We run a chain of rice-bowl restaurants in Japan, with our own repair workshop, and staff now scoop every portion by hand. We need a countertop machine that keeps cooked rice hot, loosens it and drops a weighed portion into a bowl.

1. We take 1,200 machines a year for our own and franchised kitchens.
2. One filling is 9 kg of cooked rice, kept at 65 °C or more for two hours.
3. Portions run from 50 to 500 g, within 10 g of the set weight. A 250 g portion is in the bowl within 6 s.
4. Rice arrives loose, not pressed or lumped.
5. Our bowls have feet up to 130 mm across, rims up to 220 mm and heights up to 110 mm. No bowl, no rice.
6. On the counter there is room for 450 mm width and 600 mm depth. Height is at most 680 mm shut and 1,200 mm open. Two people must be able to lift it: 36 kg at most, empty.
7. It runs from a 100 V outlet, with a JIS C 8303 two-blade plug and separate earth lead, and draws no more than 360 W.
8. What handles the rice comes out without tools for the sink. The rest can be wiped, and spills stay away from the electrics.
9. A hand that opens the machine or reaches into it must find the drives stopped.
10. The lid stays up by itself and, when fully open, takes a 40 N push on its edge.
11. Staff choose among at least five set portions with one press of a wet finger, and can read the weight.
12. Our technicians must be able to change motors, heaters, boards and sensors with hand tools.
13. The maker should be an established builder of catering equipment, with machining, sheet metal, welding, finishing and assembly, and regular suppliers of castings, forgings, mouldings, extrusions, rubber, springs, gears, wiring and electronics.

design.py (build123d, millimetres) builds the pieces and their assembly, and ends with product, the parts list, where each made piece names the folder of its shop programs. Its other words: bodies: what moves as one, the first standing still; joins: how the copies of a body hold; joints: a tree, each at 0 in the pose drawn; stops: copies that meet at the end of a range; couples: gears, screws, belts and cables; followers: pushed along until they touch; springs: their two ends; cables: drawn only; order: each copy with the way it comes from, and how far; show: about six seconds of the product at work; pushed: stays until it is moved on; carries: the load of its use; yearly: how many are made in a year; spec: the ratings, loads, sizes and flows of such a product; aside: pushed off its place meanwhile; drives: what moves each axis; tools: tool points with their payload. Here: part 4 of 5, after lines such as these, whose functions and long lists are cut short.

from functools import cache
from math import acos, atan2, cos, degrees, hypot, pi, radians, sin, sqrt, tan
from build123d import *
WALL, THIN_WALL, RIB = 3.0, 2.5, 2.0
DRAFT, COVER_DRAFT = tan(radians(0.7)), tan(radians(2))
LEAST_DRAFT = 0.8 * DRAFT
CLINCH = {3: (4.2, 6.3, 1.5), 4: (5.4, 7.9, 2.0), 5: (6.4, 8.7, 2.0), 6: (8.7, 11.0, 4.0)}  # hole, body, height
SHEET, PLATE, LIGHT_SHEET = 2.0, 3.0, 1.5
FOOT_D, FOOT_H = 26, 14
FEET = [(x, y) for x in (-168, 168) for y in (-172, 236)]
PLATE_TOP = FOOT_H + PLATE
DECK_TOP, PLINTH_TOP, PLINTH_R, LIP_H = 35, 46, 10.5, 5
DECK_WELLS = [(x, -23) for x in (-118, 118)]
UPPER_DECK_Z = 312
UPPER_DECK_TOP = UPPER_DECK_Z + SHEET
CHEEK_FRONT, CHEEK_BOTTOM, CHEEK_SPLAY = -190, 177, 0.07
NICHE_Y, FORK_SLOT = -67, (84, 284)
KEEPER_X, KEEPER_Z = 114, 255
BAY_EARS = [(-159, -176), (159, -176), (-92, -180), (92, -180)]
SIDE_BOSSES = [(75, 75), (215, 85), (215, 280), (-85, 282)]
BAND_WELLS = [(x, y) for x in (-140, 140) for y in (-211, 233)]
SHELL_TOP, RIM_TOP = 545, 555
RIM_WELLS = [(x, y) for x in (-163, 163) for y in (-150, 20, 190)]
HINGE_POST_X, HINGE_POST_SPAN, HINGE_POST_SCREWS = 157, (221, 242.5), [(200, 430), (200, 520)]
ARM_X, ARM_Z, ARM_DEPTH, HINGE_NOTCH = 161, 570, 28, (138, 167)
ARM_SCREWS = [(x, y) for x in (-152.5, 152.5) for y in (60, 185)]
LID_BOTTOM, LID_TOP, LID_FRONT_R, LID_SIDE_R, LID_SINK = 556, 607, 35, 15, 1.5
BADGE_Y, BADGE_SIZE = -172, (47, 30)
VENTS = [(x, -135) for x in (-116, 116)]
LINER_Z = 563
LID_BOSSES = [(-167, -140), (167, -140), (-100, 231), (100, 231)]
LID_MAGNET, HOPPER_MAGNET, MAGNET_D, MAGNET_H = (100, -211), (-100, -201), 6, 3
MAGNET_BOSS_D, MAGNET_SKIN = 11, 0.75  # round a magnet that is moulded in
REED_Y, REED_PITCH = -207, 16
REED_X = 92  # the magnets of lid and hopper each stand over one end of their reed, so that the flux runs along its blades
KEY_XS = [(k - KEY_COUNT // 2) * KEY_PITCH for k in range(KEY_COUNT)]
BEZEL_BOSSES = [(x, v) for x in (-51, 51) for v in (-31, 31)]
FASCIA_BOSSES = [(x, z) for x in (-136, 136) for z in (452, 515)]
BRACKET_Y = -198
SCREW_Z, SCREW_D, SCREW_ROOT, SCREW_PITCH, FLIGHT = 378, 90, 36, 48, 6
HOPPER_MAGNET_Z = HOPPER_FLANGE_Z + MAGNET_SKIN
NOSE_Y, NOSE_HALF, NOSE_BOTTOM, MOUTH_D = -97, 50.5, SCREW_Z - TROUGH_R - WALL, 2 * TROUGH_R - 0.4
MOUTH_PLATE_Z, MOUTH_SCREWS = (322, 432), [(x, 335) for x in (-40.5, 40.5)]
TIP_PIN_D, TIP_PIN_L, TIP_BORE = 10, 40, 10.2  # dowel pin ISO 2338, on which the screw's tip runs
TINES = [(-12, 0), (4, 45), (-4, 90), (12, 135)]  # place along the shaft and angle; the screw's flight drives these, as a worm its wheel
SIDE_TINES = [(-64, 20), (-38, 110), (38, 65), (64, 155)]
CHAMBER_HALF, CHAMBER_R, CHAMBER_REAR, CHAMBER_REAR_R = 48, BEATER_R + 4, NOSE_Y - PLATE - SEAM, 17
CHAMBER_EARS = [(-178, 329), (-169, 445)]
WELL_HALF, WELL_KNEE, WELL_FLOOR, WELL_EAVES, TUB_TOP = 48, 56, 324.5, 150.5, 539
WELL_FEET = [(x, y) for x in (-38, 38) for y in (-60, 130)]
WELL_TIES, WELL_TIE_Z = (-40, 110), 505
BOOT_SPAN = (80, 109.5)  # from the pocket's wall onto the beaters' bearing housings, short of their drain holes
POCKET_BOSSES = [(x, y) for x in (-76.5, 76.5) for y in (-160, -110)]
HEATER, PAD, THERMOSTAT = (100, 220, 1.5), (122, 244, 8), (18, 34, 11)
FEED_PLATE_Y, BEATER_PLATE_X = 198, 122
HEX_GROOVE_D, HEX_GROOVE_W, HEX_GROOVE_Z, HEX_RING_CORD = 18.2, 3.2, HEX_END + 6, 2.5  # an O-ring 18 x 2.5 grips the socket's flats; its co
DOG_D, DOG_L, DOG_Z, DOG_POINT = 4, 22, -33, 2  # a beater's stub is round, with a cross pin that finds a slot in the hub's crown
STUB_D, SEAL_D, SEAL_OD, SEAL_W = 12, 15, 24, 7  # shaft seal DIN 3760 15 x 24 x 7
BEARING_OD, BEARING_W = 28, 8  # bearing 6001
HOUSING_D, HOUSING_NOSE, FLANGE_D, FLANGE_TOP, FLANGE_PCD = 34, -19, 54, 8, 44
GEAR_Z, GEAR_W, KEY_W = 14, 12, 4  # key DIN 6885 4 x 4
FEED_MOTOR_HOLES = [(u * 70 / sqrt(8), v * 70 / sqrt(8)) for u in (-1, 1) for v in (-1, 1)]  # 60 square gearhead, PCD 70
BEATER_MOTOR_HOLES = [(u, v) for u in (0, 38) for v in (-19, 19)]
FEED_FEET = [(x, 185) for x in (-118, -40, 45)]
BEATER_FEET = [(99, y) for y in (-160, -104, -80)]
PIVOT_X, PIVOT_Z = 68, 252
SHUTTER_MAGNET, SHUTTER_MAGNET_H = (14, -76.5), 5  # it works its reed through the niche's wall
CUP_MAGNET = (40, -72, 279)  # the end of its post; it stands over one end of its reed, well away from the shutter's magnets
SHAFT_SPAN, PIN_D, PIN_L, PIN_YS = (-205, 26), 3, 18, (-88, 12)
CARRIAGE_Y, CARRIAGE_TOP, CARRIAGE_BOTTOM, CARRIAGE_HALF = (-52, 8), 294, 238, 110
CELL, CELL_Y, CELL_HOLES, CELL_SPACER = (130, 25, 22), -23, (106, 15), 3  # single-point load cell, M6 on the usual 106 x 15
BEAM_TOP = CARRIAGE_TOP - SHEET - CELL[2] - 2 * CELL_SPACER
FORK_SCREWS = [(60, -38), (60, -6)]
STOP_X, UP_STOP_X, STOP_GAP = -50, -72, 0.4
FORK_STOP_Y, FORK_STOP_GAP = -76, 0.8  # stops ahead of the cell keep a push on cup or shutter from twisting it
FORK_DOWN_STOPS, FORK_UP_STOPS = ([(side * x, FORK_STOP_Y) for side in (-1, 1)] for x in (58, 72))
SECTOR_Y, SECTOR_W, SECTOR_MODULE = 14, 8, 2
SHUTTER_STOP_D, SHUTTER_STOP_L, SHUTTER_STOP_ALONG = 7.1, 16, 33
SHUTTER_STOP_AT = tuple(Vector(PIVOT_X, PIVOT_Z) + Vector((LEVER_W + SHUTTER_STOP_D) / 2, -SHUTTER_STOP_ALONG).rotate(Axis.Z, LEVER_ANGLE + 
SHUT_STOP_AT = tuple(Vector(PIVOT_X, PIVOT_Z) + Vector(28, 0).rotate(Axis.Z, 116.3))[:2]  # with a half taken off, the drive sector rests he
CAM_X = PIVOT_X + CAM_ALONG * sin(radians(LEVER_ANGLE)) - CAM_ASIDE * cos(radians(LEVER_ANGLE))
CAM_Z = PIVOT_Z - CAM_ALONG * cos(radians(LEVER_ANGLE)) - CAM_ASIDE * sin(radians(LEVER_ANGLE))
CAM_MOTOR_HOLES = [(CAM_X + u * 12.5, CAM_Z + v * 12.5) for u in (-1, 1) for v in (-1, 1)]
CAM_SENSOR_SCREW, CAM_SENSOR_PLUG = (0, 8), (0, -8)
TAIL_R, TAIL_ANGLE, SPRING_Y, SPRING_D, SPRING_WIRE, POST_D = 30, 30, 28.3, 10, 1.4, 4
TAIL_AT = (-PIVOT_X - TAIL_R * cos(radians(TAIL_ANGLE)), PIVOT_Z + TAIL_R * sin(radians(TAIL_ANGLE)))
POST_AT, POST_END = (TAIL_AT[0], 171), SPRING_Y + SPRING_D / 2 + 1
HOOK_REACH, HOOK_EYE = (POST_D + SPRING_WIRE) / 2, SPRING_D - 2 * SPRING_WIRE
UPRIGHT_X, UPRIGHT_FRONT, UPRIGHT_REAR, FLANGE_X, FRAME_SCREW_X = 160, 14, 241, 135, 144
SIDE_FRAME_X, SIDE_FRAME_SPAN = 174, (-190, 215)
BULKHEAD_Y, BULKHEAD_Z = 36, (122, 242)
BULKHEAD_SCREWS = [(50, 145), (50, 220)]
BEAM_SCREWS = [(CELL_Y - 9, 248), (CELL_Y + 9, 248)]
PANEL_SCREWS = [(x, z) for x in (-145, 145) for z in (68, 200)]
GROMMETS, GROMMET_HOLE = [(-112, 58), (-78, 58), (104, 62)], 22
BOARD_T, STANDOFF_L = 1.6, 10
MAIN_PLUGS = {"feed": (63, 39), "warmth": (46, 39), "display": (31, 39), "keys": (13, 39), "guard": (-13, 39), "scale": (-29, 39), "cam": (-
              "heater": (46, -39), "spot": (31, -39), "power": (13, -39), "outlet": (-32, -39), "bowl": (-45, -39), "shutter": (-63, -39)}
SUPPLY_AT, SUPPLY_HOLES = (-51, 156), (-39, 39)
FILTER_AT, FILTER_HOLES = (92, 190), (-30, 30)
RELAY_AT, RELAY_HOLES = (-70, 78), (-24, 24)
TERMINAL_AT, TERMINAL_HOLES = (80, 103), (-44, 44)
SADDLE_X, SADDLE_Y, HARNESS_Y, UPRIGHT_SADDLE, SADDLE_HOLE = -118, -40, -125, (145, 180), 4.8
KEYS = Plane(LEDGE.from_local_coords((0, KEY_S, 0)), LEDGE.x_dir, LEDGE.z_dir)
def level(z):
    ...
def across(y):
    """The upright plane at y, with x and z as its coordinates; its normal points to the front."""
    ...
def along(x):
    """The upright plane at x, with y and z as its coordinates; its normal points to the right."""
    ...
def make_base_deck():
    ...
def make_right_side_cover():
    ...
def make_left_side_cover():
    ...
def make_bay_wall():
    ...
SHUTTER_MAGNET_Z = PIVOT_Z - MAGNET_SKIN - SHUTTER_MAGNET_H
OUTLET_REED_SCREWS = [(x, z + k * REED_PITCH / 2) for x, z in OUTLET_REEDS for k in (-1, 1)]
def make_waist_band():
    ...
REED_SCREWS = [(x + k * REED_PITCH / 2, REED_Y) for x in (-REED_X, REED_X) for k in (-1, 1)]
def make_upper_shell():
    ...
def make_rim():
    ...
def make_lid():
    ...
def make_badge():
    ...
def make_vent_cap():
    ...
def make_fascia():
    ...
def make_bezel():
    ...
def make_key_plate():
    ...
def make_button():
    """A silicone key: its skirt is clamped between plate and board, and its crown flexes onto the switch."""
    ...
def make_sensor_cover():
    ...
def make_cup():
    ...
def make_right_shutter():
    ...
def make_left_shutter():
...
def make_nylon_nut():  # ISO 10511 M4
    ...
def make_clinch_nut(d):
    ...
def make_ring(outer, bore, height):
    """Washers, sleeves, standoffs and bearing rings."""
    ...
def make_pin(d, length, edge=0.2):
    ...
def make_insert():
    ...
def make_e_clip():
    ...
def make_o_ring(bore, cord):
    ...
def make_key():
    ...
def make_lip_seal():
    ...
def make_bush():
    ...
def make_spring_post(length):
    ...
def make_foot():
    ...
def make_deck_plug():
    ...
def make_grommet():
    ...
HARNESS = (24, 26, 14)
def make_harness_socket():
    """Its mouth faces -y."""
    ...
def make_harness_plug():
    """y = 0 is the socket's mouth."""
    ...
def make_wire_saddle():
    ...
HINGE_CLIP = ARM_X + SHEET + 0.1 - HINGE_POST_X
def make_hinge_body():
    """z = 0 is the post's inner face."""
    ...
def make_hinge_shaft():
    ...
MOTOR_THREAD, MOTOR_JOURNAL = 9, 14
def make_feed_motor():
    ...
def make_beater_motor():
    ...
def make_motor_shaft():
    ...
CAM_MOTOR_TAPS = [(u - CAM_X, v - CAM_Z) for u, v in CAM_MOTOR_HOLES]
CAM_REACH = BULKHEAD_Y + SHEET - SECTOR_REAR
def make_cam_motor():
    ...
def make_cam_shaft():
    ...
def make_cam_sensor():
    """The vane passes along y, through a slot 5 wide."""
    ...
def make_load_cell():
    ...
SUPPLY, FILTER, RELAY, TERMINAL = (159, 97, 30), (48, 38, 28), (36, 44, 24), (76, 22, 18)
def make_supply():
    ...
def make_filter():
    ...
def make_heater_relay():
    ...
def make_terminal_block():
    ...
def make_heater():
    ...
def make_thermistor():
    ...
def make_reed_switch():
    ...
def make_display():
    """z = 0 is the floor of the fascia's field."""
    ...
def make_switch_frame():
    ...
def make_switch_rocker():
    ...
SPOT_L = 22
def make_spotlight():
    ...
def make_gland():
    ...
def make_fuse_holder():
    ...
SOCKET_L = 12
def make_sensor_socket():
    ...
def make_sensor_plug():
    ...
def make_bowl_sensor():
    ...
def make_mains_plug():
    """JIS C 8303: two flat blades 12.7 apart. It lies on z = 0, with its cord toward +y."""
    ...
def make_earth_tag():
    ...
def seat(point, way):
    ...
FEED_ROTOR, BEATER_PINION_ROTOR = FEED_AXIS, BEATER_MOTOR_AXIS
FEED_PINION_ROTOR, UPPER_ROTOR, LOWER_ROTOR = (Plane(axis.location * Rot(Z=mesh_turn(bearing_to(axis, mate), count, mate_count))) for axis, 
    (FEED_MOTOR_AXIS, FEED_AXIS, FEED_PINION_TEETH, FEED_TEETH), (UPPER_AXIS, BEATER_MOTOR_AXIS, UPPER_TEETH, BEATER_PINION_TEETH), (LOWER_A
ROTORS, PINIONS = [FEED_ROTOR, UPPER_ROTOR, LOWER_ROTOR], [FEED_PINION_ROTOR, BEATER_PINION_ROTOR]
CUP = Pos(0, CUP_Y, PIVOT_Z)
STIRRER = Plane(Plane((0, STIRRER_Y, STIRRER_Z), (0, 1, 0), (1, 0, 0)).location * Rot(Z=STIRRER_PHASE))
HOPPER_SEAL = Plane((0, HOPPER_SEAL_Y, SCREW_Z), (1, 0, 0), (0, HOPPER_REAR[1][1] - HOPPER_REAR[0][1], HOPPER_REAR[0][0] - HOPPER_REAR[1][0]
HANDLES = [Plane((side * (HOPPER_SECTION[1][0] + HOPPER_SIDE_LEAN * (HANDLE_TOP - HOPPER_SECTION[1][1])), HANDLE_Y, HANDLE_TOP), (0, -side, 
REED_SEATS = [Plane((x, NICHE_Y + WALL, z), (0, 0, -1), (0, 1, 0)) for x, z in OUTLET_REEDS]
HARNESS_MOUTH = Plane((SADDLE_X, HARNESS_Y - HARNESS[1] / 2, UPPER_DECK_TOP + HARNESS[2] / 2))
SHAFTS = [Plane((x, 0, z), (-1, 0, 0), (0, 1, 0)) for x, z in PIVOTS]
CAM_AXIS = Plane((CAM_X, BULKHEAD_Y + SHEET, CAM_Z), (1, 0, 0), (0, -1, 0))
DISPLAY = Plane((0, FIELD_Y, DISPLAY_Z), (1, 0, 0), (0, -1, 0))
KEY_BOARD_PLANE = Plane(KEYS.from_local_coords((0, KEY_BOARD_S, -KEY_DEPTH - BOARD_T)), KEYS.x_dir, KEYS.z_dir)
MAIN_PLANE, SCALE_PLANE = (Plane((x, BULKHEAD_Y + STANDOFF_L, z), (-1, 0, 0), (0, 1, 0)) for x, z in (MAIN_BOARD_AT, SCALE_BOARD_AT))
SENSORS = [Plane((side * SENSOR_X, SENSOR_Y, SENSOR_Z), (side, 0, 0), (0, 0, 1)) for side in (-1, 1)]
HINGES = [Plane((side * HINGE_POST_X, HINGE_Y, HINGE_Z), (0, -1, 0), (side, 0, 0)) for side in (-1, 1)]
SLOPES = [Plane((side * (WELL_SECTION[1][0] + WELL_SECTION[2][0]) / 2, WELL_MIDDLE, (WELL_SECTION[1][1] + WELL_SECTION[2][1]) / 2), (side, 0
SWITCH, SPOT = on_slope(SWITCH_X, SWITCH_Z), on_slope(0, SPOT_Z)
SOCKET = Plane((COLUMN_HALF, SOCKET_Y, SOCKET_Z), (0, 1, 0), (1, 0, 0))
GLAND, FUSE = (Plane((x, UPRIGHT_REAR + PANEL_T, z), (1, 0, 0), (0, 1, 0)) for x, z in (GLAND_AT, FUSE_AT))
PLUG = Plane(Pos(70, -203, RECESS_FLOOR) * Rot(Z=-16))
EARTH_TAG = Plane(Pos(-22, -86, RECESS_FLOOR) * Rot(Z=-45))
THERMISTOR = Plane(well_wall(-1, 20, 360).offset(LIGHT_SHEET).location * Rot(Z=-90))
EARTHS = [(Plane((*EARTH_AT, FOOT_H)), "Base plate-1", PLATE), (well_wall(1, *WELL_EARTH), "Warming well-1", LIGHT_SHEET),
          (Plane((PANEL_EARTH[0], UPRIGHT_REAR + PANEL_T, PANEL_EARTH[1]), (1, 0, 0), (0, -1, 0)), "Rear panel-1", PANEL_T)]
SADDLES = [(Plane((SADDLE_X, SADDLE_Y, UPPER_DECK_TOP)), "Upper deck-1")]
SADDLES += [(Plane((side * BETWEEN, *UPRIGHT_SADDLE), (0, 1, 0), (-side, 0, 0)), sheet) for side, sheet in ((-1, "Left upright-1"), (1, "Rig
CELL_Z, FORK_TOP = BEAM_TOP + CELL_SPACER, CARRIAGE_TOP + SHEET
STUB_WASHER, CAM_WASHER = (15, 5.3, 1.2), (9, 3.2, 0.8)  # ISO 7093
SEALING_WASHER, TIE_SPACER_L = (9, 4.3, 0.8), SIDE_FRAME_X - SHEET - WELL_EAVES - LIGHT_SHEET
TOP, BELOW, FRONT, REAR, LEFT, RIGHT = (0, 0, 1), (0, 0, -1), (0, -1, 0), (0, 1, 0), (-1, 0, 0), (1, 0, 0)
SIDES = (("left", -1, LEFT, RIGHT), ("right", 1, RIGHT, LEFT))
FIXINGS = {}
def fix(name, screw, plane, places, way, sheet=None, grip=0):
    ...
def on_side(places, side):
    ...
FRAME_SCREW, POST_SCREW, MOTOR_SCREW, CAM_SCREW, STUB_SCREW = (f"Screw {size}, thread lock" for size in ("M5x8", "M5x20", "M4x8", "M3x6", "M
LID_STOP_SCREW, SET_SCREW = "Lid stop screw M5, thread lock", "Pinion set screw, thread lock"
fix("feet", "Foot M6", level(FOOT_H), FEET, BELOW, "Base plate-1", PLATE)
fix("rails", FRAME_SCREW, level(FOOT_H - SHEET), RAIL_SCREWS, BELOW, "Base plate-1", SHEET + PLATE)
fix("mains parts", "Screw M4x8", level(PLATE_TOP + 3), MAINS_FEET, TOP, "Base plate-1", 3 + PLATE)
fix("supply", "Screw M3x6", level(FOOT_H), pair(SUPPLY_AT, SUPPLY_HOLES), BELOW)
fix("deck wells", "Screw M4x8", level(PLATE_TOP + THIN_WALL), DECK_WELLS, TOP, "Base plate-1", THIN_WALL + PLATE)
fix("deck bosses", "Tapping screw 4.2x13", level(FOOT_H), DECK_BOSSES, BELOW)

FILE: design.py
for hand, side, outward, inward in SIDES:
    upright, frame, sensor = f"{hand.title()} upright-1", f"{hand.title()} side frame-1", SENSORS[side > 0]
    fix(f"{hand} upright", STUB_SCREW, level(FOOT_H - SHEET), on_side(UPRIGHT_FEET, side), BELOW, upright, PLATE + 2 * SHEET)
    fix(f"{hand} bulkhead", FRAME_SCREW, along(side * UPRIGHT_X), BULKHEAD_SCREWS, outward, "Bulkhead-1", 2 * SHEET)
    fix(f"{hand} beam", FRAME_SCREW, along(side * UPRIGHT_X), BEAM_SCREWS, outward, "Cell beam-1", 2 * SHEET)
    fix(f"{hand} cover", "Tapping screw 4.2x13", along(side * BETWEEN), SIDE_BOSSES, inward)
    fix(f"{hand} frame", FRAME_SCREW, level(UPPER_DECK_TOP + SHEET), on_side(DECK_SCREWS, side), TOP, upright, 3 * SHEET)
    fix(f"{hand} ear", "Screw M4x10", level(UPPER_DECK_Z - WALL), on_side(BAY_EARS[:2], side), BELOW, frame, WALL + 2 * SHEET)
    fix(f"{hand} ties", "Screw M4x25", along(side * SIDE_FRAME_X), [(y, WELL_TIE_Z) for y in WELL_TIES], outward, "Warming well-1", SIDE_FRAME_X - WELL_EAVES)
    fix(f"{hand} hinge post", POST_SCREW, along(side * SIDE_FRAME_X), HINGE_POST_SCREWS, outward, f"Hinge post-{1 + (side > 0)}", SIDE_FRAME_X - HINGE_POST_X)
    fix(f"{hand} lid stop", LID_STOP_SCREW, along(side * ARM_X), [LID_STOP_AT], inward, f"{hand.title()} hinge arm-1", SHEET)
    fix(f"{hand} rim", "Screw M4x10", level(SHELL_TOP + THIN_WALL), on_side(RIM_WELLS, side), TOP, frame, THIN_WALL + WALL + SHEET)
    fix(f"{hand} panel", "Screw M4x6", across(UPRIGHT_REAR + PANEL_T), on_side(PANEL_SCREWS, side), REAR, upright, PANEL_T + SHEET)
    fix(f"{hand} sensor", "Screw M3x6", sensor.offset(-LIGHT_SHEET), SENSOR_HOLES, BELOW)
    fix(f"{hand} bracket", "Screw M4x8", level(FOOT_H - LIGHT_SHEET), on_side(SENSOR_FEET, side), BELOW, "Base plate-1", LIGHT_SHEET + PLATE)
fix("cam motor", CAM_SCREW, across(BULKHEAD_Y), CAM_MOTOR_HOLES, FRONT)
fix("cam sensors", "Screw M3x6", across(BULKHEAD_Y + SHEET), CAM_SENSOR_SCREWS, REAR)
fix("cam", CAM_SCREW, across(SECTOR_Y - CAM_WASHER[2]), [(CAM_X, CAM_Z)], FRONT)
fix("boards", "Screw M3x6", across(BULKHEAD_Y + STANDOFF_L + BOARD_T), BOARD_POSTS, REAR)
fix("cell", "Cell screw", level(BEAM_TOP - SHEET), CELL_FIXED, BELOW)
fix("carriage", "Cell screw", level(FORK_TOP), CELL_LIVE, TOP)
fix("fork", "Screw M4x6", level(FORK_TOP), FORK_SCREWS, TOP, "Carriage-1", 2 * SHEET)
fix("post", "Long spring post M4", across(CARRIAGE_Y[1]), [POST_AT], REAR, "Carriage-1", SHEET)
fix("down stop", "Down stop M4", level(CELL_Z - STOP_GAP - 10), [(STOP_X, CELL_Y)], BELOW)
fix("up stop", "Up stop M4", level(FORK_TOP + STOP_GAP + 20), [(UP_STOP_X, CELL_Y)], TOP)
fix("fork up stops", "Up stop M4", level(FORK_TOP + FORK_STOP_GAP + 20), FORK_UP_STOPS, TOP)
fix("fork down stops", "Screw M4x25", level(CARRIAGE_TOP - FORK_STOP_GAP), FORK_DOWN_STOPS, BELOW)  # the fork comes down on their heads
fix("feed motor", MOTOR_SCREW, FEED_MOTOR_AXIS.offset(PLATE), FEED_MOTOR_HOLES, REAR)
fix("beater motor", MOTOR_SCREW, BEATER_MOTOR_AXIS.offset(PLATE), BEATER_MOTOR_HOLES, RIGHT)
for k, axis in enumerate(STUB_AXES, 1):
    fix(f"housing {k}", "Screw M4x16", axis.offset(FLANGE_TOP + LIGHT_SHEET), FLANGE_HOLES, axis.z_dir)
    fix(f"stub {k}", STUB_SCREW, axis.offset(GEAR_Z + GEAR_W + STUB_WASHER[2]), [(0, 0)], axis.z_dir)
fix("feed plate", FRAME_SCREW, level(UPPER_DECK_Z), FEED_FEET, BELOW, "Feed plate-1", SHEET + PLATE)
fix("beater plate", FRAME_SCREW, level(UPPER_DECK_Z), BEATER_FEET, BELOW, "Beater plate-1", SHEET + PLATE)
fix("well", "Screw M4x16", level(WELL_FLOOR + SEALING_WASHER[2]), WELL_FEET, TOP, "Upper deck-1", WELL_FLOOR + SEALING_WASHER[2] - UPPER_DECK_Z)
fix("front liner", "Tapping screw 4.2x13", level(UPPER_DECK_Z), POCKET_BOSSES, BELOW)
fix("rear liner", "Tapping screw 4.2x13", across(FEED_PLATE_Y + PLATE), REAR_LINER_BOSSES, REAR)
fix("outlet reeds", "Screw M3x10", across(NICHE_Y), OUTLET_REED_SCREWS, FRONT)
fix("mouth plate", "Short thumb screw", across(NOSE_Y + WALL + LEAST_DRAFT * (MOUTH_SCREWS[0][1] + 5 - NOSE_BOTTOM)), MOUTH_SCREWS, REAR)
fix("niche ears", "Screw M4x8", level(UPPER_DECK_Z - WALL), BAY_EARS[2:], BELOW, "Upper deck-1", WALL + SHEET)
fix("band", "Screw M4x8", level(UPPER_DECK_TOP + WALL), BAND_WELLS, TOP, "Upper deck-1", WALL + SHEET)
fix("key board", "Tapping screw 2.2x6.5", KEY_BOARD_PLANE, KEY_BOARD_HOLES, -KEYS.z_dir)
fix("display", "Tapping screw 2.2x9.5", DISPLAY.offset(-THIN_WALL - BOARD_T), BEZEL_BOSSES, REAR)
fix("fascia", "Tapping screw 4.2x13", across(BRACKET_Y + LIGHT_SHEET), FASCIA_BOSSES, REAR)
fix("reeds", "Screw M3x10", level(SHELL_TOP + 3), REED_SCREWS, TOP, "Panel bracket-1", 3 + WALL + LIGHT_SHEET)
fix("beater cover", "Thumb screw", along(-CHAMBER_HALF - WALL), CHAMBER_EARS, LEFT)
fix("hinge arms", "Tapping screw 4.2x13", level(ARM_Z), ARM_SCREWS, BELOW)
fix("inner lid", "Thumb screw", level(LINER_Z), LID_BOSSES, BELOW)

# Every clinch nut: its piece, its sheet, its seat and the way it faces
NUTS = [(f"Clinch nut M{screw.split(' M')[-1][0]}", sheet, p - way * grip, -way) for screw, points, way, sheet, grip in FIXINGS.values() if sheet for p in points]

NUTS += [("Clinch nut M4", "Cell beam-1", Vector(STOP_X, CELL_Y, BEAM_TOP - SHEET), Vector(BELOW))]
NUTS += [("Clinch nut M4", "Upper deck-1", Vector(x, y, UPPER_DECK_Z), Vector(BELOW)) for x, y in UP_STOPS]
NUTS += [("Clinch nut M4", "Upper deck-1", Vector(x, y, UPPER_DECK_TOP), Vector(TOP)) for x, y in FORK_DOWN_STOPS]
LOCK_NUTS = [(STOP_X, CELL_Y, BEAM_TOP - SHEET - 4), *[(x, y, UPPER_DECK_TOP) for x, y in UP_STOPS], *[(x, y, UPPER_DECK_Z - 2) for x, y in FORK_DOWN_STOPS]]
NUT_NAMES = [f"{nut[0]}-{sum(other[0] == nut[0] for other in NUTS[:k + 1])}" for k, nut in enumerate(NUTS)]


def screw_seats(piece):
    return [seat(p, way) for screw, points, way, *_ in FIXINGS.values() if screw == piece for p in points]


def nut_seats(piece):
    return [seat(p, way) for nut, _, p, way in NUTS if nut == piece]


def screws(name):
    """The copies of one fixing."""
    piece, points, *_ = FIXINGS[name]
    before = sum(len(f[1]) for f in list(FIXINGS.values())[:list(FIXINGS).index(name)] if f[0] == piece)
    return copies(piece, len(points), before + 1)


def copies(piece, count, first=1):
    return [f"{piece}-{k}" for k in range(first, first + count)]


# ======== Order of assembly


def put(what, way=None, travel=80):
    step = {"put": [what] if isinstance(what, str) else list(what)}
    return step | {"from": [round(v, 6) for v in Vector(way)], "travel": travel} if way is not None else step


def drive_in(name, travel=30):
    return put(screws(name), FIXINGS[name][2], travel)


def aside(name, *steps):
    return {"group": name, "steps": list(steps)}


def clinch(sheet):
    """The steps that press a sheet's nuts in, side by side."""
    ways = {}
    for copy, (_, owner, _, way) in zip(NUT_NAMES, NUTS):
        if owner == sheet:
            ways.setdefault(tuple(round(v) for v in way), []).append(copy)
    return [put(names, way, 6) for way, names in ways.items()]


def earth_point(k):
    out = EARTHS[k - 1][0].z_dir
    return [put(f"Earth stud-{k}", -out, 15), *[put(f"Earth {piece}-{k}", out, 15) for piece in ("ring terminal", "lock washer", "nut")]]


STUBS = [("Drive stub-1", "Stub ring-1"), ("Beater stub-1", "Drive pin-1"), ("Beater stub-2", "Drive pin-2")]  # each with what sits on its head


def stub_unit(k, gear):
    """Housing, seal, bearings, stub and gear of one driven axis."""
    rotor, (shaft, fitting) = ROTORS[k - 1], STUBS[k - 1]
    out = rotor.z_dir
    return [aside(f"stub {k}", put(shaft), put(fitting, -out if k == 1 else rotor.y_dir, 25)), put(f"Bearing housing-{k}", out, 30), put(f"Lip seal-{k}", -out, 15),
            *[put([f"Bearing inner ring-{n}", f"Bearing outer ring-{n}"], out, 25) for n in (2 * k - 1, 2 * k)],
            put(f"Bearing retainer-{k}", out, 10), drive_in(f"housing {k}"), put(copies("Housing nut", 3, 3 * k - 2), -out, 10), put(f"@stub {k}", -out, 60), put(f"Gear sleeve-{k}", out, 25), put(f"Key-{k}", rotor.x_dir, 8),
            put(gear, out, 20), put(f"Stub washer-{k}", out, 10), drive_in(f"stub {k}")]


# ======== Cables


def lead(d, finish, *corners):
    """A cable in straight runs between corners, which it rounds at three diameters or more."""
    points = [Vector(c) for c in corners]
    runs = [b - a for a, b in zip(points, points[1:])]
    through = [(points[0], runs[0])]
    for k, (corner, a, b) in enumerate(zip(points[1:], runs, runs[1:])):
        room = min(a.length * (0.95 if k == 0 else 0.48), b.length * (0.95 if k == len(runs) - 2 else 0.48))
        back = min(room, 4 * d * max(tan(radians(a.get_angle(b)) / 2), 0.4))
        through += [(corner - a.normalized() * back, a), (corner + b.normalized() * back, b)]
    return cable(d, finish, through + [(points[-1], runs[-1])])


def loose(*points):
    """Points of a cable that lies in free curves."""
    points = [Vector(p) for p in points]
    return [(p, (points[min(k + 1, len(points) - 1)] - p).normalized() + (p - points[max(k - 1, 0)]).normalized() if 0 < k < len(points) - 1 else points[k or 1] - points[(k or 1) - 1]) for k, p in enumerate(points)]


def cable(d, finish, through):
    return {"d": d, "finish": finish, "through": [["frame", [round(v, 2) for v in p], [round(v, 3) for v in way.normalized()]] for p, way in through]}


def at(plane, u=0.0, v=0.0, w=0.0):
    return plane.from_local_coords((u, v, w))


def plugged(name, out=30, shift=0.0):
    """The last two corners of a lead that ends in a plug of the main board."""
    u, v = MAIN_PLUGS[name]
    return at(MAIN_PLANE, u + shift, v, out), at(MAIN_PLANE, u + shift, v, BOARD_T)


def terminal(k, high):
    x, y = TERMINAL_AT[0] + 8 * (k - 4), TERMINAL_AT[1]
    return Vector(x, y, PLATE_TOP + TERMINAL[2]), Vector(x, y, high)


def through_deck(k, u, v, high, low):
    x, y = GROMMETS[k]
    return Vector(x + u, y + v, high), Vector(x + u, y + v, low)


def service_loop(u, w):
    """From behind the fascia to the harness plug, with the slack to lift the shell clear before it is pulled."""
    x, low = SADDLE_X + u, HARNESS_MOUTH.origin.Z + w
    return (x, -193, 404 + w), (x, -70, 404 + w), (x, -70, 362 + w), (x, -184, 362 + w), (x, -184, low), at(HARNESS_MOUTH, u, -14, w)


def from_harness(u, w):
    """From the harness socket through its saddle."""
    return at(HARNESS_MOUTH, u, HARNESS[1], w), at(HARNESS_MOUTH, u, HARNESS[1] + 100, w)


def earth_lead(k, out):
    """The first two corners of the lead on an earth stud."""
    plane, _, t = EARTHS[k - 1]
    return at(plane, 4, 0, t + 0.8), at(plane, 4, 0, out)


def supply_terminal(v, high):
    x, y = SUPPLY_AT[0] + SUPPLY[0] / 2 - 6, SUPPLY_AT[1] + v
    return Vector(x, y, high), Vector(x, y, PLATE_TOP + 16)


def on_top(place, size, u, v, high):
    return Vector(place[0] + u, place[1] + v, high), Vector(place[0] + u, place[1] + v, PLATE_TOP + size[2])


GREY, BLACK, WHITE, GREEN = "#8b887c rubber", "black rubber", "white rubber", "#1f7a48 rubber"

if __name__ == "__main__":
    assembly = Compound(children=[
        Pos() * make_base_plate(),  # Base plate-1
        *[Pos(x, 0, 0) * make_base_rail() for x in (-FRAME_SCREW_X, FRAME_SCREW_X)],  # Base rail
        *[Pos(x, y, 0) * make_foot() for x, y in FEET],  # Foot
        Pos() * make_base_deck(),  # Base deck-1
        *[Pos(x, y, DECK_TOP) * make_deck_plug() for x, y in DECK_WELLS],  # Deck plug
        Pos() * make_left_upright(),  # Left upright-1
        Pos() * make_right_upright(),  # Right upright-1
        Pos() * make_left_side_cover(),  # Left side cover-1
        Pos() * make_right_side_cover(),  # Right side cover-1
        Pos() * make_bay_wall(),  # Bay wall-1
        *[seat((x, CHEEK_FRONT, KEEPER_Z), (0, -1, -DRAFT)) * make_ring(9, 3, 1) for x in (-KEEPER_X, KEEPER_X)],  # Magnet keeper
        Pos() * make_rear_panel(),  # Rear panel-1
        Pos() * make_upper_deck(),  # Upper deck-1
        *[Pos(x, y, UPPER_DECK_Z) * make_grommet() for x, y in GROMMETS],  # Grommet
        Pos() * make_left_side_frame(),  # Left side frame-1
        Pos() * make_right_side_frame(),  # Right side frame-1
        Pos() * make_waist_band(),  # Waist band-1
        Pos() * make_upper_shell(),  # Upper shell-1
        Pos() * make_rim(),  # Rim-1
        Pos() * make_lid(),  # Lid-1
        Pos(0, BADGE_Y, LID_TOP - 0.6) * make_badge(),  # Badge-1
        *[Pos(x, y, LID_TOP - LID_SINK) * make_vent_cap() for x, y in VENTS],  # Vent cap
        Pos(0, 50, LID_TOP - WALL - LID_SINK - LID_PAD[2]) * make_lid_insulation(),  # Lid insulation-1
        Pos() * make_inner_lid(),  # Inner lid-1
        Pos() * make_lid_gasket(),  # Lid gasket-1
        *[Pos(x, 0, 0) * make_hinge_post() for x in (-HINGE_POST_X - PLATE, HINGE_POST_X)],  # Hinge post
        *[seat((side * (SIDE_FRAME_X - SHEET), y, z), inward) * make_ring(12, 5.3, SIDE_FRAME_X - SHEET - HINGE_POST_X - PLATE) for _, side, _, inward in SIDES for y, z in HINGE_POST_SCREWS],  # Post spacer
        Pos() * make_left_hinge_arm(),  # Left hinge arm-1
        Pos() * make_right_hinge_arm(),  # Right hinge arm-1
        *[place.location * make_hinge_body() for place in HINGES],  # Torque hinge
        *[place.location * make_hinge_shaft() for place in HINGES],  # Torque hinge shaft
        Pos(*LID_MAGNET, LID_BOTTOM + 1) * make_pin(MAGNET_D, MAGNET_H),  # Lid magnet-1
        Pos(*HOPPER_MAGNET, HOPPER_MAGNET_Z) * make_pin(MAGNET_D, MAGNET_H),  # Hopper magnet-1
        *[Pos(x, REED_Y, SHELL_TOP) * make_reed_switch() for x in (REED_X, -REED_X)],  # Interlock switch
        *[place.location * make_reed_switch() for place in REED_SEATS],  # Interlock switch
        *[seat((x, NICHE_Y + WALL + 3, z), REAR) * make_nut(3, 5.5, 2.4) for x, z in OUTLET_REED_SCREWS],  # Reed nut
        Pos(SADDLE_X, HARNESS_Y, UPPER_DECK_TOP) * make_harness_socket(),  # Harness socket-1
        HARNESS_MOUTH.location * make_harness_plug(),  # Harness plug-1
        Pos() * make_fascia(),  # Fascia-1
        Pos() * make_panel_bracket(),  # Panel bracket-1
        DISPLAY.location * make_bezel(),  # Bezel-1
        DISPLAY.location * make_display(),  # Display-1
        KEYS.location * make_key_plate(),  # Key plate-1
        *[KEYS.location * Pos(x, 0) * make_button() for x in KEY_XS],  # Button
        KEY_BOARD_PLANE.location * make_key_board(),  # Key board-1
        Pos() * make_warming_well(),  # Warming well-1
        *[place.location * make_heater() for place in SLOPES],  # Heater
        *[place.offset(HEATER[2]).location * make_side_insulation() for place in SLOPES],  # Side insulation
        Pos(0, WELL_MIDDLE, WELL_UNDER - PAD[2]) * make_floor_insulation(),  # Floor insulation-1
        THERMISTOR.location * make_thermistor(),  # Thermistor-1
        *[Pos(x, y, UPPER_DECK_TOP) * make_ring(SPACER_D, 4.3, WELL_UNDER - UPPER_DECK_TOP) for x, y in WELL_FEET],  # Well spacer
        *[seat((side * (SIDE_FRAME_X - SHEET), y, WELL_TIE_Z), inward) * make_ring(SPACER_D, 4.3, TIE_SPACER_L) for _, side, _, inward in SIDES for y in WELL_TIES],  # Tie spacer
        *[Pos(x, y, WELL_FLOOR) * make_ring(*SEALING_WASHER) for x, y in WELL_FEET],  # Sealing washer
        Pos() * make_front_liner(),  # Front liner-1
        Pos() * make_outlet_sleeve(),  # Outlet sleeve-1
        *[axis.offset(BOOT_SPAN[0] - BEATER_PLATE_X).location * make_hub_boot() for axis in STUB_AXES[1:]],  # Hub boot
        Pos() * make_rear_liner(),  # Rear liner-1
        Pos() * make_hopper(),  # Hopper-1
        *[place.location * make_hopper_handle() for place in HANDLES],  # Hopper handle
        HOPPER_SEAL.location * make_hopper_seal(),  # Hopper seal-1
        Pos() * make_mouth_plate(),  # Mouth plate-1
        seat((0, NOSE_Y - PLATE, SCREW_Z), REAR) * make_pin(TIP_PIN_D, TIP_PIN_L, 1),  # Tip pin-1
        STIRRER.location * make_stirrer_shaft(),  # Stirrer shaft-1
        *[STIRRER.location * on_tine(*place).location * make_stirrer_tine() for place in TINES],  # Stirrer tine
        *[STIRRER.location * on_tine(*place).location * make_side_tine() for place in SIDE_TINES],  # Side tine
        FEED_ROTOR.location * make_feed_screw(),  # Feed screw-1
        Pos() * make_beater_housing(),  # Beater housing-1
        Pos() * make_beater_cover(),  # Beater cover-1
        *[rotor.offset(-BEATER_PLATE_X).location * make_beater() for rotor in ROTORS[1:]],  # Beater
        *[seat((-CHAMBER_HALF, y, z), LEFT) * make_insert() for y, z in CHAMBER_EARS],  # Insert
        seat((TAIL_AT[0], SECTOR_REAR, TAIL_AT[1]), REAR) * make_insert(),  # Insert-3
        *[seat((x, y, LINER_Z + THIN_WALL), BELOW) * make_insert() for x, y in LID_BOSSES],  # Insert
        Pos() * make_feed_plate(),  # Feed plate-1
        Pos() * make_beater_plate(),  # Beater plate-1
        *[axis.location * make_bearing_housing() for axis in STUB_AXES],  # Bearing housing
        *[axis.offset(FLANGE_TOP).location * make_bearing_retainer() for axis in STUB_AXES],  # Bearing retainer
        *[seat(at(axis, u, v), -axis.z_dir) * make_nylon_nut() for axis in STUB_AXES for u, v in FLANGE_HOLES],  # Housing nut
        *[axis.offset(HOUSING_NOSE).location * make_lip_seal() for axis in STUB_AXES],  # Lip seal
        *[axis.offset(BEARING_SEAT + k * BEARING_W).location * make_ring(BEARING_OD, 17.3, BEARING_W) for axis in STUB_AXES for k in (0, 1)],  # Bearing outer ring
        *[axis.offset(BEARING_SEAT + k * BEARING_W).location * make_ring(17.1, STUB_D, BEARING_W) for axis in STUB_AXES for k in (0, 1)],  # Bearing inner ring
        FEED_ROTOR.location * make_drive_stub(),  # Drive stub-1
        *[rotor.location * make_beater_stub() for rotor in ROTORS[1:]],  # Beater stub
        *[seat(at(rotor, 0, -DOG_L / 2, DOG_Z), rotor.y_dir) * make_pin(DOG_D, DOG_L) for rotor in ROTORS[1:]],  # Drive pin
        *[rotor.offset(FLANGE_TOP).location * make_ring(16, STUB_D + 0.1, GEAR_Z - FLANGE_TOP) for rotor in ROTORS],  # Gear sleeve
        *[rotor.offset(KEY_Z).location * make_key() for rotor in ROTORS],  # Key
        *[rotor.offset(GEAR_Z + GEAR_W).location * make_ring(*STUB_WASHER) for rotor in ROTORS],  # Stub washer
        FEED_ROTOR.offset(GEAR_Z).location * make_feed_gear(),  # Feed gear-1
        UPPER_ROTOR.offset(GEAR_Z).location * make_upper_beater_gear(),  # Upper beater gear-1
        LOWER_ROTOR.offset(GEAR_Z).location * make_lower_beater_gear(),  # Lower beater gear-1
        FEED_MOTOR_AXIS.location * make_feed_motor(),  # Feed motor-1
        FEED_PINION_ROTOR.location * make_motor_shaft(),  # Feed motor shaft-1
        FEED_PINION_ROTOR.offset(PINION_HUB_Z).location * make_feed_pinion(),  # Feed pinion-1
        BEATER_MOTOR_AXIS.location * make_beater_motor(),  # Beater motor-1
        BEATER_PINION_ROTOR.location * make_motor_shaft(),  # Beater motor shaft-1
        BEATER_PINION_ROTOR.offset(PINION_HUB_Z).location * make_beater_pinion(),  # Beater pinion-1
        *[seat(at(rotor, MOTOR_FLAT + 6, 0, SET_SCREW_Z), rotor.x_dir) * make_set_screw(5, 6) for rotor in PINIONS],  # Pinion set screw, thread lock
        Pos() * make_cell_beam(),  # Cell beam-1
        Pos(0, CELL_Y, CELL_Z) * make_load_cell(),  # Load cell-1
        *[Pos(side * CELL_HOLES[0] / 2, CELL_Y, z) * make_cell_spacer() for side, z in ((1, BEAM_TOP), (-1, CELL_Z + CELL[2]))],  # Cell spacer
        Pos() * make_carriage(),  # Carriage-1
        Pos() * make_cup_fork(),  # Cup fork-1
        CUP * make_cup(),  # Cup-1
        seat((CUP_MAGNET[0], CUP_MAGNET[1] - MAGNET_SKIN, CUP_MAGNET[2]), FRONT) * make_pin(MAGNET_D, MAGNET_H),  # Cup magnet-1
        CUP * make_left_shutter(),  # Left shutter-1
        CUP * make_right_shutter(),  # Right shutter-1
        *[Pos(side * SHUTTER_MAGNET[0], SHUTTER_MAGNET[1], SHUTTER_MAGNET_Z) * make_pin(MAGNET_D, SHUTTER_MAGNET_H) for side in (-1, 1)],  # Shutter magnet
        *[shaft.location * make_shutter_shaft() for shaft in SHAFTS],  # Shutter shaft
        *[seat((x, y, z), way) * make_bush() for y, way in zip(CARRIAGE_Y, (FRONT, REAR)) for x, z in PIVOTS],  # Bush
        *[Pos(x, y, z - PIN_L / 2) * make_pin(PIN_D, PIN_L) for y in PIN_YS for x, z in PIVOTS],  # Cross pin
        *[shaft.offset(y).location * Rot(Z=90) * make_e_clip() for y in CLIP_YS for shaft in SHAFTS],  # E-clip
        *[place.offset(HINGE_CLIP + 0.02).location * make_e_clip() for place in HINGES],  # E-clip
        *[shaft.offset(RING_Y).location * make_o_ring(RING_GROOVE[0], 1.5) for shaft in SHAFTS],  # Detent ring
        FEED_ROTOR.offset(HEX_GROOVE_Z + HEX_GROOVE_W / 2).location * make_o_ring(HEX_GROOVE_D, HEX_RING_CORD),  # Stub ring-1
        across(SECTOR_REAR).location * Pos(-PIVOT_X, PIVOT_Z) * make_spring_sector(),  # Spring sector-1
        across(SECTOR_REAR).location * Pos(PIVOT_X, PIVOT_Z) * make_drive_sector(),  # Drive sector-1
        Pos(POST_AT[0], SPRING_Y, POST_AT[1] - HOOK_REACH) * make_shutter_spring(),  # Shutter spring-1
        *[place * make_spring_post(POST_END - CARRIAGE_Y[1]) for place in screw_seats("Long spring post M4")],  # Long spring post
        seat((TAIL_AT[0], SECTOR_REAR, TAIL_AT[1]), REAR) * make_spring_post(POST_END - SECTOR_REAR),  # Short spring post-1
        *[seat((x, CARRIAGE_Y[1] - SHEET, z), REAR) * make_ring(SHUTTER_STOP_D, 4, SHUTTER_STOP_L) for x, z in (SHUTTER_STOP_AT, SHUT_STOP_AT)],  # Shutter stop
        *[place * make_set_screw(4, 10) for place in screw_seats("Down stop M4")],  # Down stop
        *[place * make_set_screw(4, 20) for place in screw_seats("Up stop M4")],  # Up stop
        *[Pos(place) * make_nut(4, 7, 2) for place in LOCK_NUTS],  # Lock nut
        Pos() * make_bulkhead(),  # Bulkhead-1
        CAM_AXIS.location * make_cam_motor(),  # Shutter motor-1
        CAM_AXIS.location * make_cam_shaft(),  # Shutter motor shaft-1
        CAM_AXIS.offset(CAM_REACH).location * make_shutter_cam(),  # Shutter cam-1
        CAM_AXIS.offset(CAM_REACH + SECTOR_W).location * make_ring(*CAM_WASHER),  # Cam washer-1
        *[place.location * make_cam_sensor() for place in CAM_SENSORS],  # Cam sensor
        *[seat((x, BULKHEAD_Y, z), REAR) * make_ring(CLINCH[3][0], 3, STANDOFF_L) for x, z in BOARD_POSTS],  # Standoff
        MAIN_PLANE.location * make_main_board(),  # Main board-1
        SCALE_PLANE.location * make_scale_board(),  # Scale board-1
        Pos(*SUPPLY_AT, PLATE_TOP) * make_supply(),  # Power supply-1
        Pos(*FILTER_AT, PLATE_TOP) * make_filter(),  # Mains filter-1
        Pos(*RELAY_AT, PLATE_TOP) * make_heater_relay(),  # Heater relay-1
        Pos(*TERMINAL_AT, PLATE_TOP) * make_terminal_block(),  # Terminal block-1
        *[place.location * make_pin(4, 12) for place, _, _ in EARTHS],  # Earth stud
        *[place.offset(t).location * make_ring(9, 4.3, 0.8) for place, _, t in EARTHS],  # Earth ring terminal
        *[place.offset(t + 0.8).location * make_ring(8, 4.3, 0.5) for place, _, t in EARTHS],  # Earth lock washer
        *[place.offset(t + 1.3).location * make_nut(4, 7, 3.2) for place, _, t in EARTHS],  # Earth nut
        *[place.location * make_wire_saddle() for place, _ in SADDLES],  # Wire saddle
        SWITCH.location * make_switch_frame(),  # Power switch-1
        SWITCH.location * make_switch_rocker(),  # Power switch rocker-1
        SPOT.location * make_spotlight(),  # Spotlight-1
        GLAND.location * make_gland(),  # Cord gland-1
        GLAND.offset(-PANEL_T - 5).location * make_nut(16, 20, 5),  # Gland nut-1
        FUSE.location * make_fuse_holder(),  # Fuse holder-1
        SOCKET.location * make_sensor_socket(),  # Sensor socket-1
        SOCKET.location * make_sensor_plug(),  # Sensor plug-1
        *[place.offset(-wall - 3).location * make_nut(12, 15, 3) for place, wall in ((SPOT, WALL), (SOCKET, WALL), (FUSE, PANEL_T))],  # Panel nut
        *[place.location * make_sensor_bracket() for place in SENSORS],  # Sensor bracket
        *[place.location * make_bowl_sensor() for place in SENSORS],  # Bowl sensor
        *[place.location * make_sensor_cover() for place in SENSORS],  # Sensor cover
        PLUG.location * make_mains_plug(),  # Mains plug-1
        EARTH_TAG.location * make_earth_tag(),  # Earth tag-1
        *[place * make_screw(3, 6) for place in screw_seats("Screw M3x6")],  # Screw M3x6
        *[place * make_screw(3, 10) for place in screw_seats("Screw M3x10")],  # Screw M3x10
        *[place * make_screw(4, 6) for place in screw_seats("Screw M4x6")],  # Screw M4x6
        *[place * make_screw(4, 8) for place in screw_seats("Screw M4x8")],  # Screw M4x8
        *[place * make_screw(4, 10) for place in screw_seats("Screw M4x10")],  # Screw M4x10
        *[place * make_screw(4, 16) for place in screw_seats("Screw M4x16")],  # Screw M4x16
        *[place * make_screw(4, 25) for place in screw_seats("Screw M4x25")],  # Screw M4x25
        *[place * make_button_screw() for place in screw_seats(POST_SCREW)],  # Screw M5x20, thread lock
        *[place * make_screw(3, 6) for place in screw_seats(CAM_SCREW)],  # Screw M3x6, thread lock
        *[place * make_screw(4, 8) for place in screw_seats(MOTOR_SCREW)],  # Screw M4x8, thread lock
        *[place * make_screw(5, 8) for place in screw_seats(FRAME_SCREW)],  # Screw M5x8, thread lock
        *[place * make_screw(5, 10) for place in screw_seats(STUB_SCREW)],  # Screw M5x10, thread lock

        *[place * make_cap_screw(5, 6) for place in screw_seats(LID_STOP_SCREW)],  # Lid stop screw M5, thread lock
        *[place * make_cap_screw(6, 20) for place in screw_seats("Cell screw")],  # Cell screw
        *[place * make_thumb_screw(10) for place in screw_seats("Thumb screw")],  # Thumb screw
        *[place * make_thumb_screw(6) for place in screw_seats("Short thumb screw")],  # Short thumb screw
        *[place * make_tapping_screw(2.2, 6.5) for place in screw_seats("Tapping screw 2.2x6.5")],  # Tapping screw 2.2x6.5
        *[place * make_tapping_screw(2.2, 9.5) for place in screw_seats("Tapping screw 2.2x9.5")],  # Tapping screw 2.2x9.5
        *[place * make_tapping_screw(4.2, 13) for place in screw_seats("Tapping screw 4.2x13")],  # Tapping screw 4.2x13
        *[place * make_clinch_nut(3) for place in nut_seats("Clinch nut M3")],  # Clinch nut M3
        *[place * make_clinch_nut(4) for place in nut_seats("Clinch nut M4")],  # Clinch nut M4
        *[place * make_clinch_nut(5) for place in nut_seats("Clinch nut M5")],  # Clinch nut M5
        *[place * make_clinch_nut(6) for place in nut_seats("Clinch nut M6")],  # Clinch nut M6
    ])

IVORY, BLUE, FOOD = "#e4e1d5 plastic", "#6ba6cf plastic", "#f4f2ea plastic"
STEEL, STAINLESS, POM = "galvanised steel DX51D", "stainless steel 304", "acetal (POM)"
MADE = {
    (STEEL, "zinc steel"): ["Base plate", "Left upright", "Right upright", "Left side frame", "Right side frame", "Bulkhead", "Cell beam", "Panel bracket"],
    (STAINLESS, "stainless steel"): ["Upper deck", "Rear panel", "Feed plate", "Beater plate", "Bearing retainer", "Carriage", "Cup fork", "Cell spacer", "Sensor bracket",
                                     "Hinge post", "Left hinge arm", "Right hinge arm", "Mouth plate", "Stirrer shaft", "Stirrer tine", "Side tine"],
    ("structural steel S355", "zinc steel"): ["Base rail"],
    ("spring steel", "zinc steel"): ["Shutter spring"],
    ("stainless steel 303", "stainless steel"): ["Drive stub", "Beater stub", "Shutter shaft"],
    ("steel C45", "blackened steel"): ["Feed gear", "Feed pinion", "Beater pinion"],
    ("aluminium 6061-T6", "aluminium"): ["Bearing housing"],
    ("aluminium 5052-H32", "black anodised aluminium"): ["Warming well"],
    ("ABS V0", IVORY): ["Base deck", "Left side cover", "Right side cover", "Bay wall", "Waist band", "Upper shell"],
    ("PC-ABS", "#e9e7de plastic"): ["Rim", "Lid"],
    ("PC-ABS", "#565c88 plastic"): ["Fascia"],
    ("PC-ABS", "#1c1c20 plastic"): ["Bezel", "Badge"],
    ("PC-ABS", "#f0f0f0 plastic"): ["Key plate", "Vent cap", "Sensor cover"],
    ("silicone", "#f0a62e rubber"): ["Button"],
    ("silicone", "#d8d8d4 rubber"): ["Lid gasket", "Hopper seal", "Hub boot"],
    ("PBT-GF30 V0", "#3c3e42 plastic"): ["Front liner", "Rear liner"],
    ("PP", FOOD): ["Hopper", "Hopper handle", "Inner lid", "Beater housing", "Beater cover", "Outlet sleeve"],
    ("PP", BLUE): ["Cup", "Left shutter", "Right shutter"],
    (POM, FOOD): ["Feed screw", "Beater", "Upper beater gear", "Lower beater gear", "Spring sector"],
    (POM, "#1c1c20 plastic"): ["Shutter cam"],
    ("PA6", FOOD): ["Drive sector"],
    ("foam", "#55585c rubber"): ["Lid insulation", "Side insulation", "Floor insulation"],
    ("FR4", "green plastic"): ["Main board", "Scale board", "Key board"],
}
STAINLESS_STANDARD = {
    **{f"Screw {size}": f"ISO7045 {size}" for size in ("M3x6", "M3x10", "M4x6", "M4x8", "M4x10", "M4x16", "M4x25")},
    **{f"Tapping screw {size}": f"TAPPING {size}" for size in ("2.2x6.5", "2.2x9.5", "4.2x13")},
    CAM_SCREW: "ISO7045 M3x6", MOTOR_SCREW: "ISO7045 M4x8", FRAME_SCREW: "ISO7045 M5x8", STUB_SCREW: "ISO7045 M5x10", POST_SCREW: "ISO7380 M5x20",
    LID_STOP_SCREW: "ISO4762 M5x6", "Cell screw": "ISO4762 M6x20",
    "Down stop": "ISO4026 M4x10", "Up stop": "ISO4026 M4x20", "Lock nut": "ISO4035 M4", "Housing nut": "ISO10511 M4", "Earth nut": "ISO4032 M4", "Reed nut": "ISO4032 M3",
    "Tip pin": f"ISO2338 {TIP_PIN_D}x{TIP_PIN_L}",
}
HARD_STANDARD = {**{f"Clinch nut M{d}": f"CLINCH M{d}" for d in CLINCH}, "Earth stud": "STUD M4x12", "Shutter stop": "STANDOFF M4x16"}  # harder than the sheets that they clinch into
STANDARD = {
    SET_SCREW: "ISO4026 M5x6", "Standoff": "STANDOFF M3x10", "Insert": "INSERT M4x8", "Lid magnet": "MAGNET 6x3", "Bearing inner ring": "BEARING 6001", "Bearing outer ring": "BEARING 6001",
    "Sealing washer": "NYLON M4",
}


def thread(d, pitch, z0, z1, places=((0, 0),), male=False):
    return [{"male": male, "d": d, "pitch": pitch, "from": [u, v, z0], "to": [u, v, z1]} for u, v in places]


def unit(name, finish, material, grams, **more):
    return {"bought": name, "finish": finish, "material": material, "grams": grams, **more}


FEED_DRIVE = "geared DC motor 24 V 35 W, 60 mm, 50:1, 60 rpm, 3.7 N m, with Hall encoder"
BEATER_DRIVE = "worm-geared DC motor 24 V 25 W, 12:1, 250 rpm, 0.7 N m, with Hall encoder"
CAM_DRIVE = "geared DC motor 24 V 8 W, 42 mm, 50:1, 75 rpm, 0.7 N m"
TORQUE_HINGE = "friction torque hinge insert 12 mm, 1.5 N m"
ROCKER = "rocker switch, two-pole, 250 V 16 A, snap-in 22 x 28"
UNITS = {
    "Feed motor": unit(FEED_DRIVE, "dark grey paint", "steel", 1450, threads=thread(4, 0.7, 0, -MOTOR_THREAD, FEED_MOTOR_HOLES)),
    "Feed motor shaft": unit(FEED_DRIVE, "steel", "steel", 24),
    "Beater motor": unit(BEATER_DRIVE, "dark grey paint", "steel", 720, threads=thread(4, 0.7, 0, -MOTOR_THREAD, BEATER_MOTOR_HOLES)),
    "Beater motor shaft": unit(BEATER_DRIVE, "steel", "steel", 24),
    "Shutter motor": unit(CAM_DRIVE, "zinc steel", "steel", 380, threads=thread(3, 0.5, 0, -MOTOR_THREAD, CAM_MOTOR_TAPS)),
    "Shutter motor shaft": unit(CAM_DRIVE, "steel", "steel", 14, threads=thread(3, 0.5, CAM_REACH + SECTOR_W - 0.3, CAM_REACH - 0.3)),
    "Torque hinge": unit(TORQUE_HINGE, "stainless steel", STAINLESS, 6),
    "Torque hinge shaft": unit(TORQUE_HINGE, "stainless steel", STAINLESS, 4),
    "Post spacer": unit("spacer sleeve 5.3x12x12", "stainless steel", STAINLESS, 8),
    "Hopper magnet": unit("SmCo disc magnet 6x3", "steel", "steel", 0.7),
    "Cup magnet": unit("SmCo disc magnet 6x3", "steel", "steel", 0.7),
    "Shutter magnet": unit("SmCo disc magnet 6x5", "steel", "steel", 1.2),
    "Cross pin": unit("grooved pin ISO 8740 3x18", "stainless steel", "stainless steel 303", 1),
    "Drive pin": unit("grooved pin ISO 8740 4x22", "stainless steel", "stainless steel 303", 2),
    "Wire saddle": unit("snap-in wire saddle 20 mm", "white plastic", "PA6 V0", 1),
    "Harness socket": unit("snap-in wire-to-wire socket, keyed, 14 poles", "white plastic", "PA6 V0", 6),
    "Harness plug": unit("latching wire-to-wire plug, keyed, 14 poles", "white plastic", "PA6 V0", 5),
    "Lip seal": unit("shaft seal DIN 3760 15x24x7, food-grade FKM", "black rubber", "rubber FKM", 4),
    "Detent ring": {"bought": "ORING 6x1.5", "finish": "black rubber", "material": "silicone"},
    "Stub ring": {"bought": "ORING 18x2.5", "finish": "black rubber", "material": "silicone"},
    "E-clip": {"bought": "DIN6799 6", "flexible": True, "material": "stainless spring steel 301", "finish": "stainless steel"},
    "Key": unit("parallel key DIN 6885 A 4x4x10", "steel", "steel C45", 1),
    "Gear sleeve": unit("spacer sleeve 12x16x6", "steel", STAINLESS, 4),
    "Stub washer": unit("large washer ISO 7093 M5", "stainless steel", STAINLESS, 1.5),
    "Cam washer": unit("large washer ISO 7093 M3", "stainless steel", STAINLESS, 0.4),
    "Bush": unit("flanged polymer plain bush 8x10x5.5", "#d9c98f plastic", POM, 0.4),
    "Long spring post": unit("spring anchor post M4 with thread lock, 26 long", "stainless steel", STAINLESS, 6, threads=thread(4, 0.7, 0, -6, male=True)),
    "Short spring post": unit("spring anchor post M4 with thread lock, 12 long", "stainless steel", STAINLESS, 2, threads=thread(4, 0.7, 0, -6, male=True)),
    "Thumb screw": unit("low knurled thumb screw DIN 653 M4x10", "stainless steel", STAINLESS, 6, threads=thread(4, 0.7, 0, -10, male=True)),
    "Short thumb screw": unit("low knurled thumb screw DIN 653 M4x6", "stainless steel", STAINLESS, 6, threads=thread(4, 0.7, 0, -6, male=True)),
    "Foot": unit("rubber foot 26 x 14 with M6 stud", "#3a3a38 rubber", "rubber NBR", 12, threads=thread(6, 1, FOOT_H, FOOT_H + 9, male=True)),
    "Deck plug": unit("hole plug 11 mm", "#a8996f rubber", "silicone", 0.6),
    "Grommet": unit("cable grommet 22 mm", "black rubber", "rubber EPDM", 2),
    "Magnet keeper": unit("self-adhesive magnet keeper disc 9 mm", "stainless steel", "stainless steel 430", 0.5),
    "Well spacer": unit("insulating spacer PPS 10x4.3x9", "black plastic", "PPS-GF40", 1),
    "Tie spacer": unit("insulating spacer PPS 10x4.3x20", "black plastic", "PPS-GF40", 2),
    "Load cell": unit("single-point load cell 5 kg, 130x25x22", "aluminium", "aluminium 6061-T6", 160, threads=thread(6, 1, 0, CELL[2], [(x, y - CELL_Y) for x, y in CELL_FIXED + CELL_LIVE])),
    "Cam sensor": unit("slotted photo interrupter 5 V, 5 mm slot", "black plastic", "PBT-GF30", 3, threads=thread(3, 0.5, 0, 5, [CAM_SENSOR_SCREW])),
    "Interlock switch": unit("reed switch, flange mount, blades lengthwise, 10 to 15 AT, 24 V 0.5 A", "black plastic", "PBT-GF30", 3),
    "Display": unit("touch LCD module 3.8 inch, 24 V 2 W, serial", "#66706a glass", "glass", 110),
    "Heater": unit("foil heater 100 V 100 W with thermostat and thermal fuse", "#b5502f rubber", "silicone", 70),
    "Thermistor": unit("surface thermistor NTC 10 k", "black plastic", "PPS-GF40", 2),
    "Power supply": unit("enclosed power supply 100 V to 24 V 150 W", "aluminium", "aluminium 5052-H32", 480, threads=thread(3, 0.5, 0, 5, [(u, 0) for u in SUPPLY_HOLES])),
    "Mains filter": unit("mains filter 250 V 6 A", "zinc steel", "steel", 110),
    "Heater relay": unit("solid-state relay 240 V 10 A, 24 V input", "black plastic", "PBT-GF30 V0", 80),
    "Terminal block": unit("covered terminal block, 9 ways, 250 V 15 A", "black plastic", "PBT-GF30 V0", 60),
    "Earth ring terminal": unit("ring terminal M4", "brass", "brass C260", 0.3),
    "Earth lock washer": unit("toothed lock washer DIN 6797 A M4", "zinc steel", "spring steel", 0.14),
    "Power switch": unit(ROCKER, IVORY, "PA6 V0", 12),
    "Power switch rocker": unit(ROCKER, "#c0281e plastic", "PC V0", 2),
    "Spotlight": unit("sealed LED spotlight M12, 24 V 0.5 W", "chrome", "brass C360", 12, threads=thread(12, 1, 0, -SPOT_L, male=True)),
    "Cord gland": unit("low cable gland M16x1.5 for a 7 mm cord", "black plastic", "PA6 V0", 7, threads=thread(16, 1.5, 0, -8, male=True)),
    "Gland nut": unit("gland lock nut M16x1.5", "black plastic", "PA6 V0", 1, threads=thread(16, 1.5, 0, 5)),
    "Fuse holder": unit("panel fuse holder M12 with fuse 5x20 T 6.3 A 250 V", "black plastic", "PBT-GF30 V0", 8, threads=thread(12, 1, 0, -12, male=True)),
    "Sensor socket": unit("keyed panel socket M12, 3 poles", "black plastic", "PBT-GF30", 5, threads=thread(12, 1, 0, -SOCKET_L, male=True)),
    "Sensor plug": unit("keyed angled plug, 3 poles", "black plastic", "PBT-GF30", 9),
    "Panel nut": unit("panel nut M12x1", "chrome", "brass C360", 2, threads=thread(12, 1, 0, 3)),
    "Bowl sensor": unit("through-beam photoelectric sensor 24 V, sender or receiver", "#45433f plastic", "PC", 20, threads=thread(3, 0.5, 0, 7, SENSOR_HOLES)),
    "Mains plug": unit("mains plug JIS C 8303, 125 V 15 A, moulded on its cord", "#8b887c plastic", "PVC", 18),
    "Earth tag": unit("insulated fork terminal M4", "#a83a30 plastic", "brass C260", 1),
}


def rotor_parts(k):
    return [*STUBS[k - 1], f"Gear sleeve-{k}", f"Key-{k}", f"Stub washer-{k}", *copies("Bearing inner ring", 2, 2 * k - 1), *screws(f"stub {k}")]


def shutter_parts(k):
    return [f"Shutter shaft-{k}", f"Shutter magnet-{k}", f"Detent ring-{k}", *[f"{piece}-{n}" for piece in ("Cross pin", "E-clip") for n in (k, k + 2)]]


def hinge(name, point, axis, **more):
    return {"name": name, "type": "hinge", "on": "frame", "moves": name, "at": list(point), "axis": list(axis), **more}


TINE_COPIES = copies("Stirrer tine", len(TINES)) + copies("Side tine", len(SIDE_TINES))

product = {
    "name": "Countertop rice portioning robot",
    "yearly": 1200,
    "pieces": {
        **{name: {"folder": name.lower().replace(" ", "_"), "material": material, "finish": finish} for (material, finish), names in MADE.items() for name in names},
        **{name: {"bought": size, "material": STAINLESS, "finish": "stainless steel"} for name, size in STAINLESS_STANDARD.items()},
        **{name: {"bought": size, "material": "stainless steel 420", "finish": "stainless steel"} for name, size in HARD_STANDARD.items()},
        **{name: {"bought": size} for name, size in STANDARD.items()},
        **UNITS,
    },
    "bodies": {
        "frame": ["Base plate-1"],  # carriage, fork and cup ride on the load cell, which gives a few tenths
        "lid": ["Lid-1", "Badge-1", *copies("Vent cap", 2), "Lid insulation-1", "Inner lid-1", "Lid gasket-1", "Lid magnet-1", *copies("Insert", 4, 4), *screws("inner lid"),
                "Left hinge arm-1", "Right hinge arm-1", *screws("hinge arms"), *copies(LID_STOP_SCREW, 2), *copies("Torque hinge shaft", 2), *copies("E-clip", 2, 5),
                *[copy for copy, nut in zip(NUT_NAMES, NUTS) if "hinge arm" in nut[1]]],
        # Screw, beaters and shutter halves pull off for washing
        "feed screw": ["Feed screw-1", "Feed gear-1", *rotor_parts(1)],
        "feed pinion": ["Feed pinion-1", "Feed motor shaft-1", f"{SET_SCREW}-1"],
        "stirrer": ["Stirrer shaft-1", *TINE_COPIES],
        "upper beater": ["Beater-1", "Upper beater gear-1", *rotor_parts(2)],
        "lower beater": ["Beater-2", "Lower beater gear-1", *rotor_parts(3)],
        "beater pinion": ["Beater pinion-1", "Beater motor shaft-1", f"{SET_SCREW}-2"],
        "shutter cam": ["Shutter cam-1", "Shutter motor shaft-1", "Cam washer-1", *screws("cam")],
        "left shutter": ["Left shutter-1", "Spring sector-1", "Insert-3", "Short spring post-1", *shutter_parts(1)],
        "right shutter": ["Right shutter-1", "Drive sector-1", *shutter_parts(2)],
    },
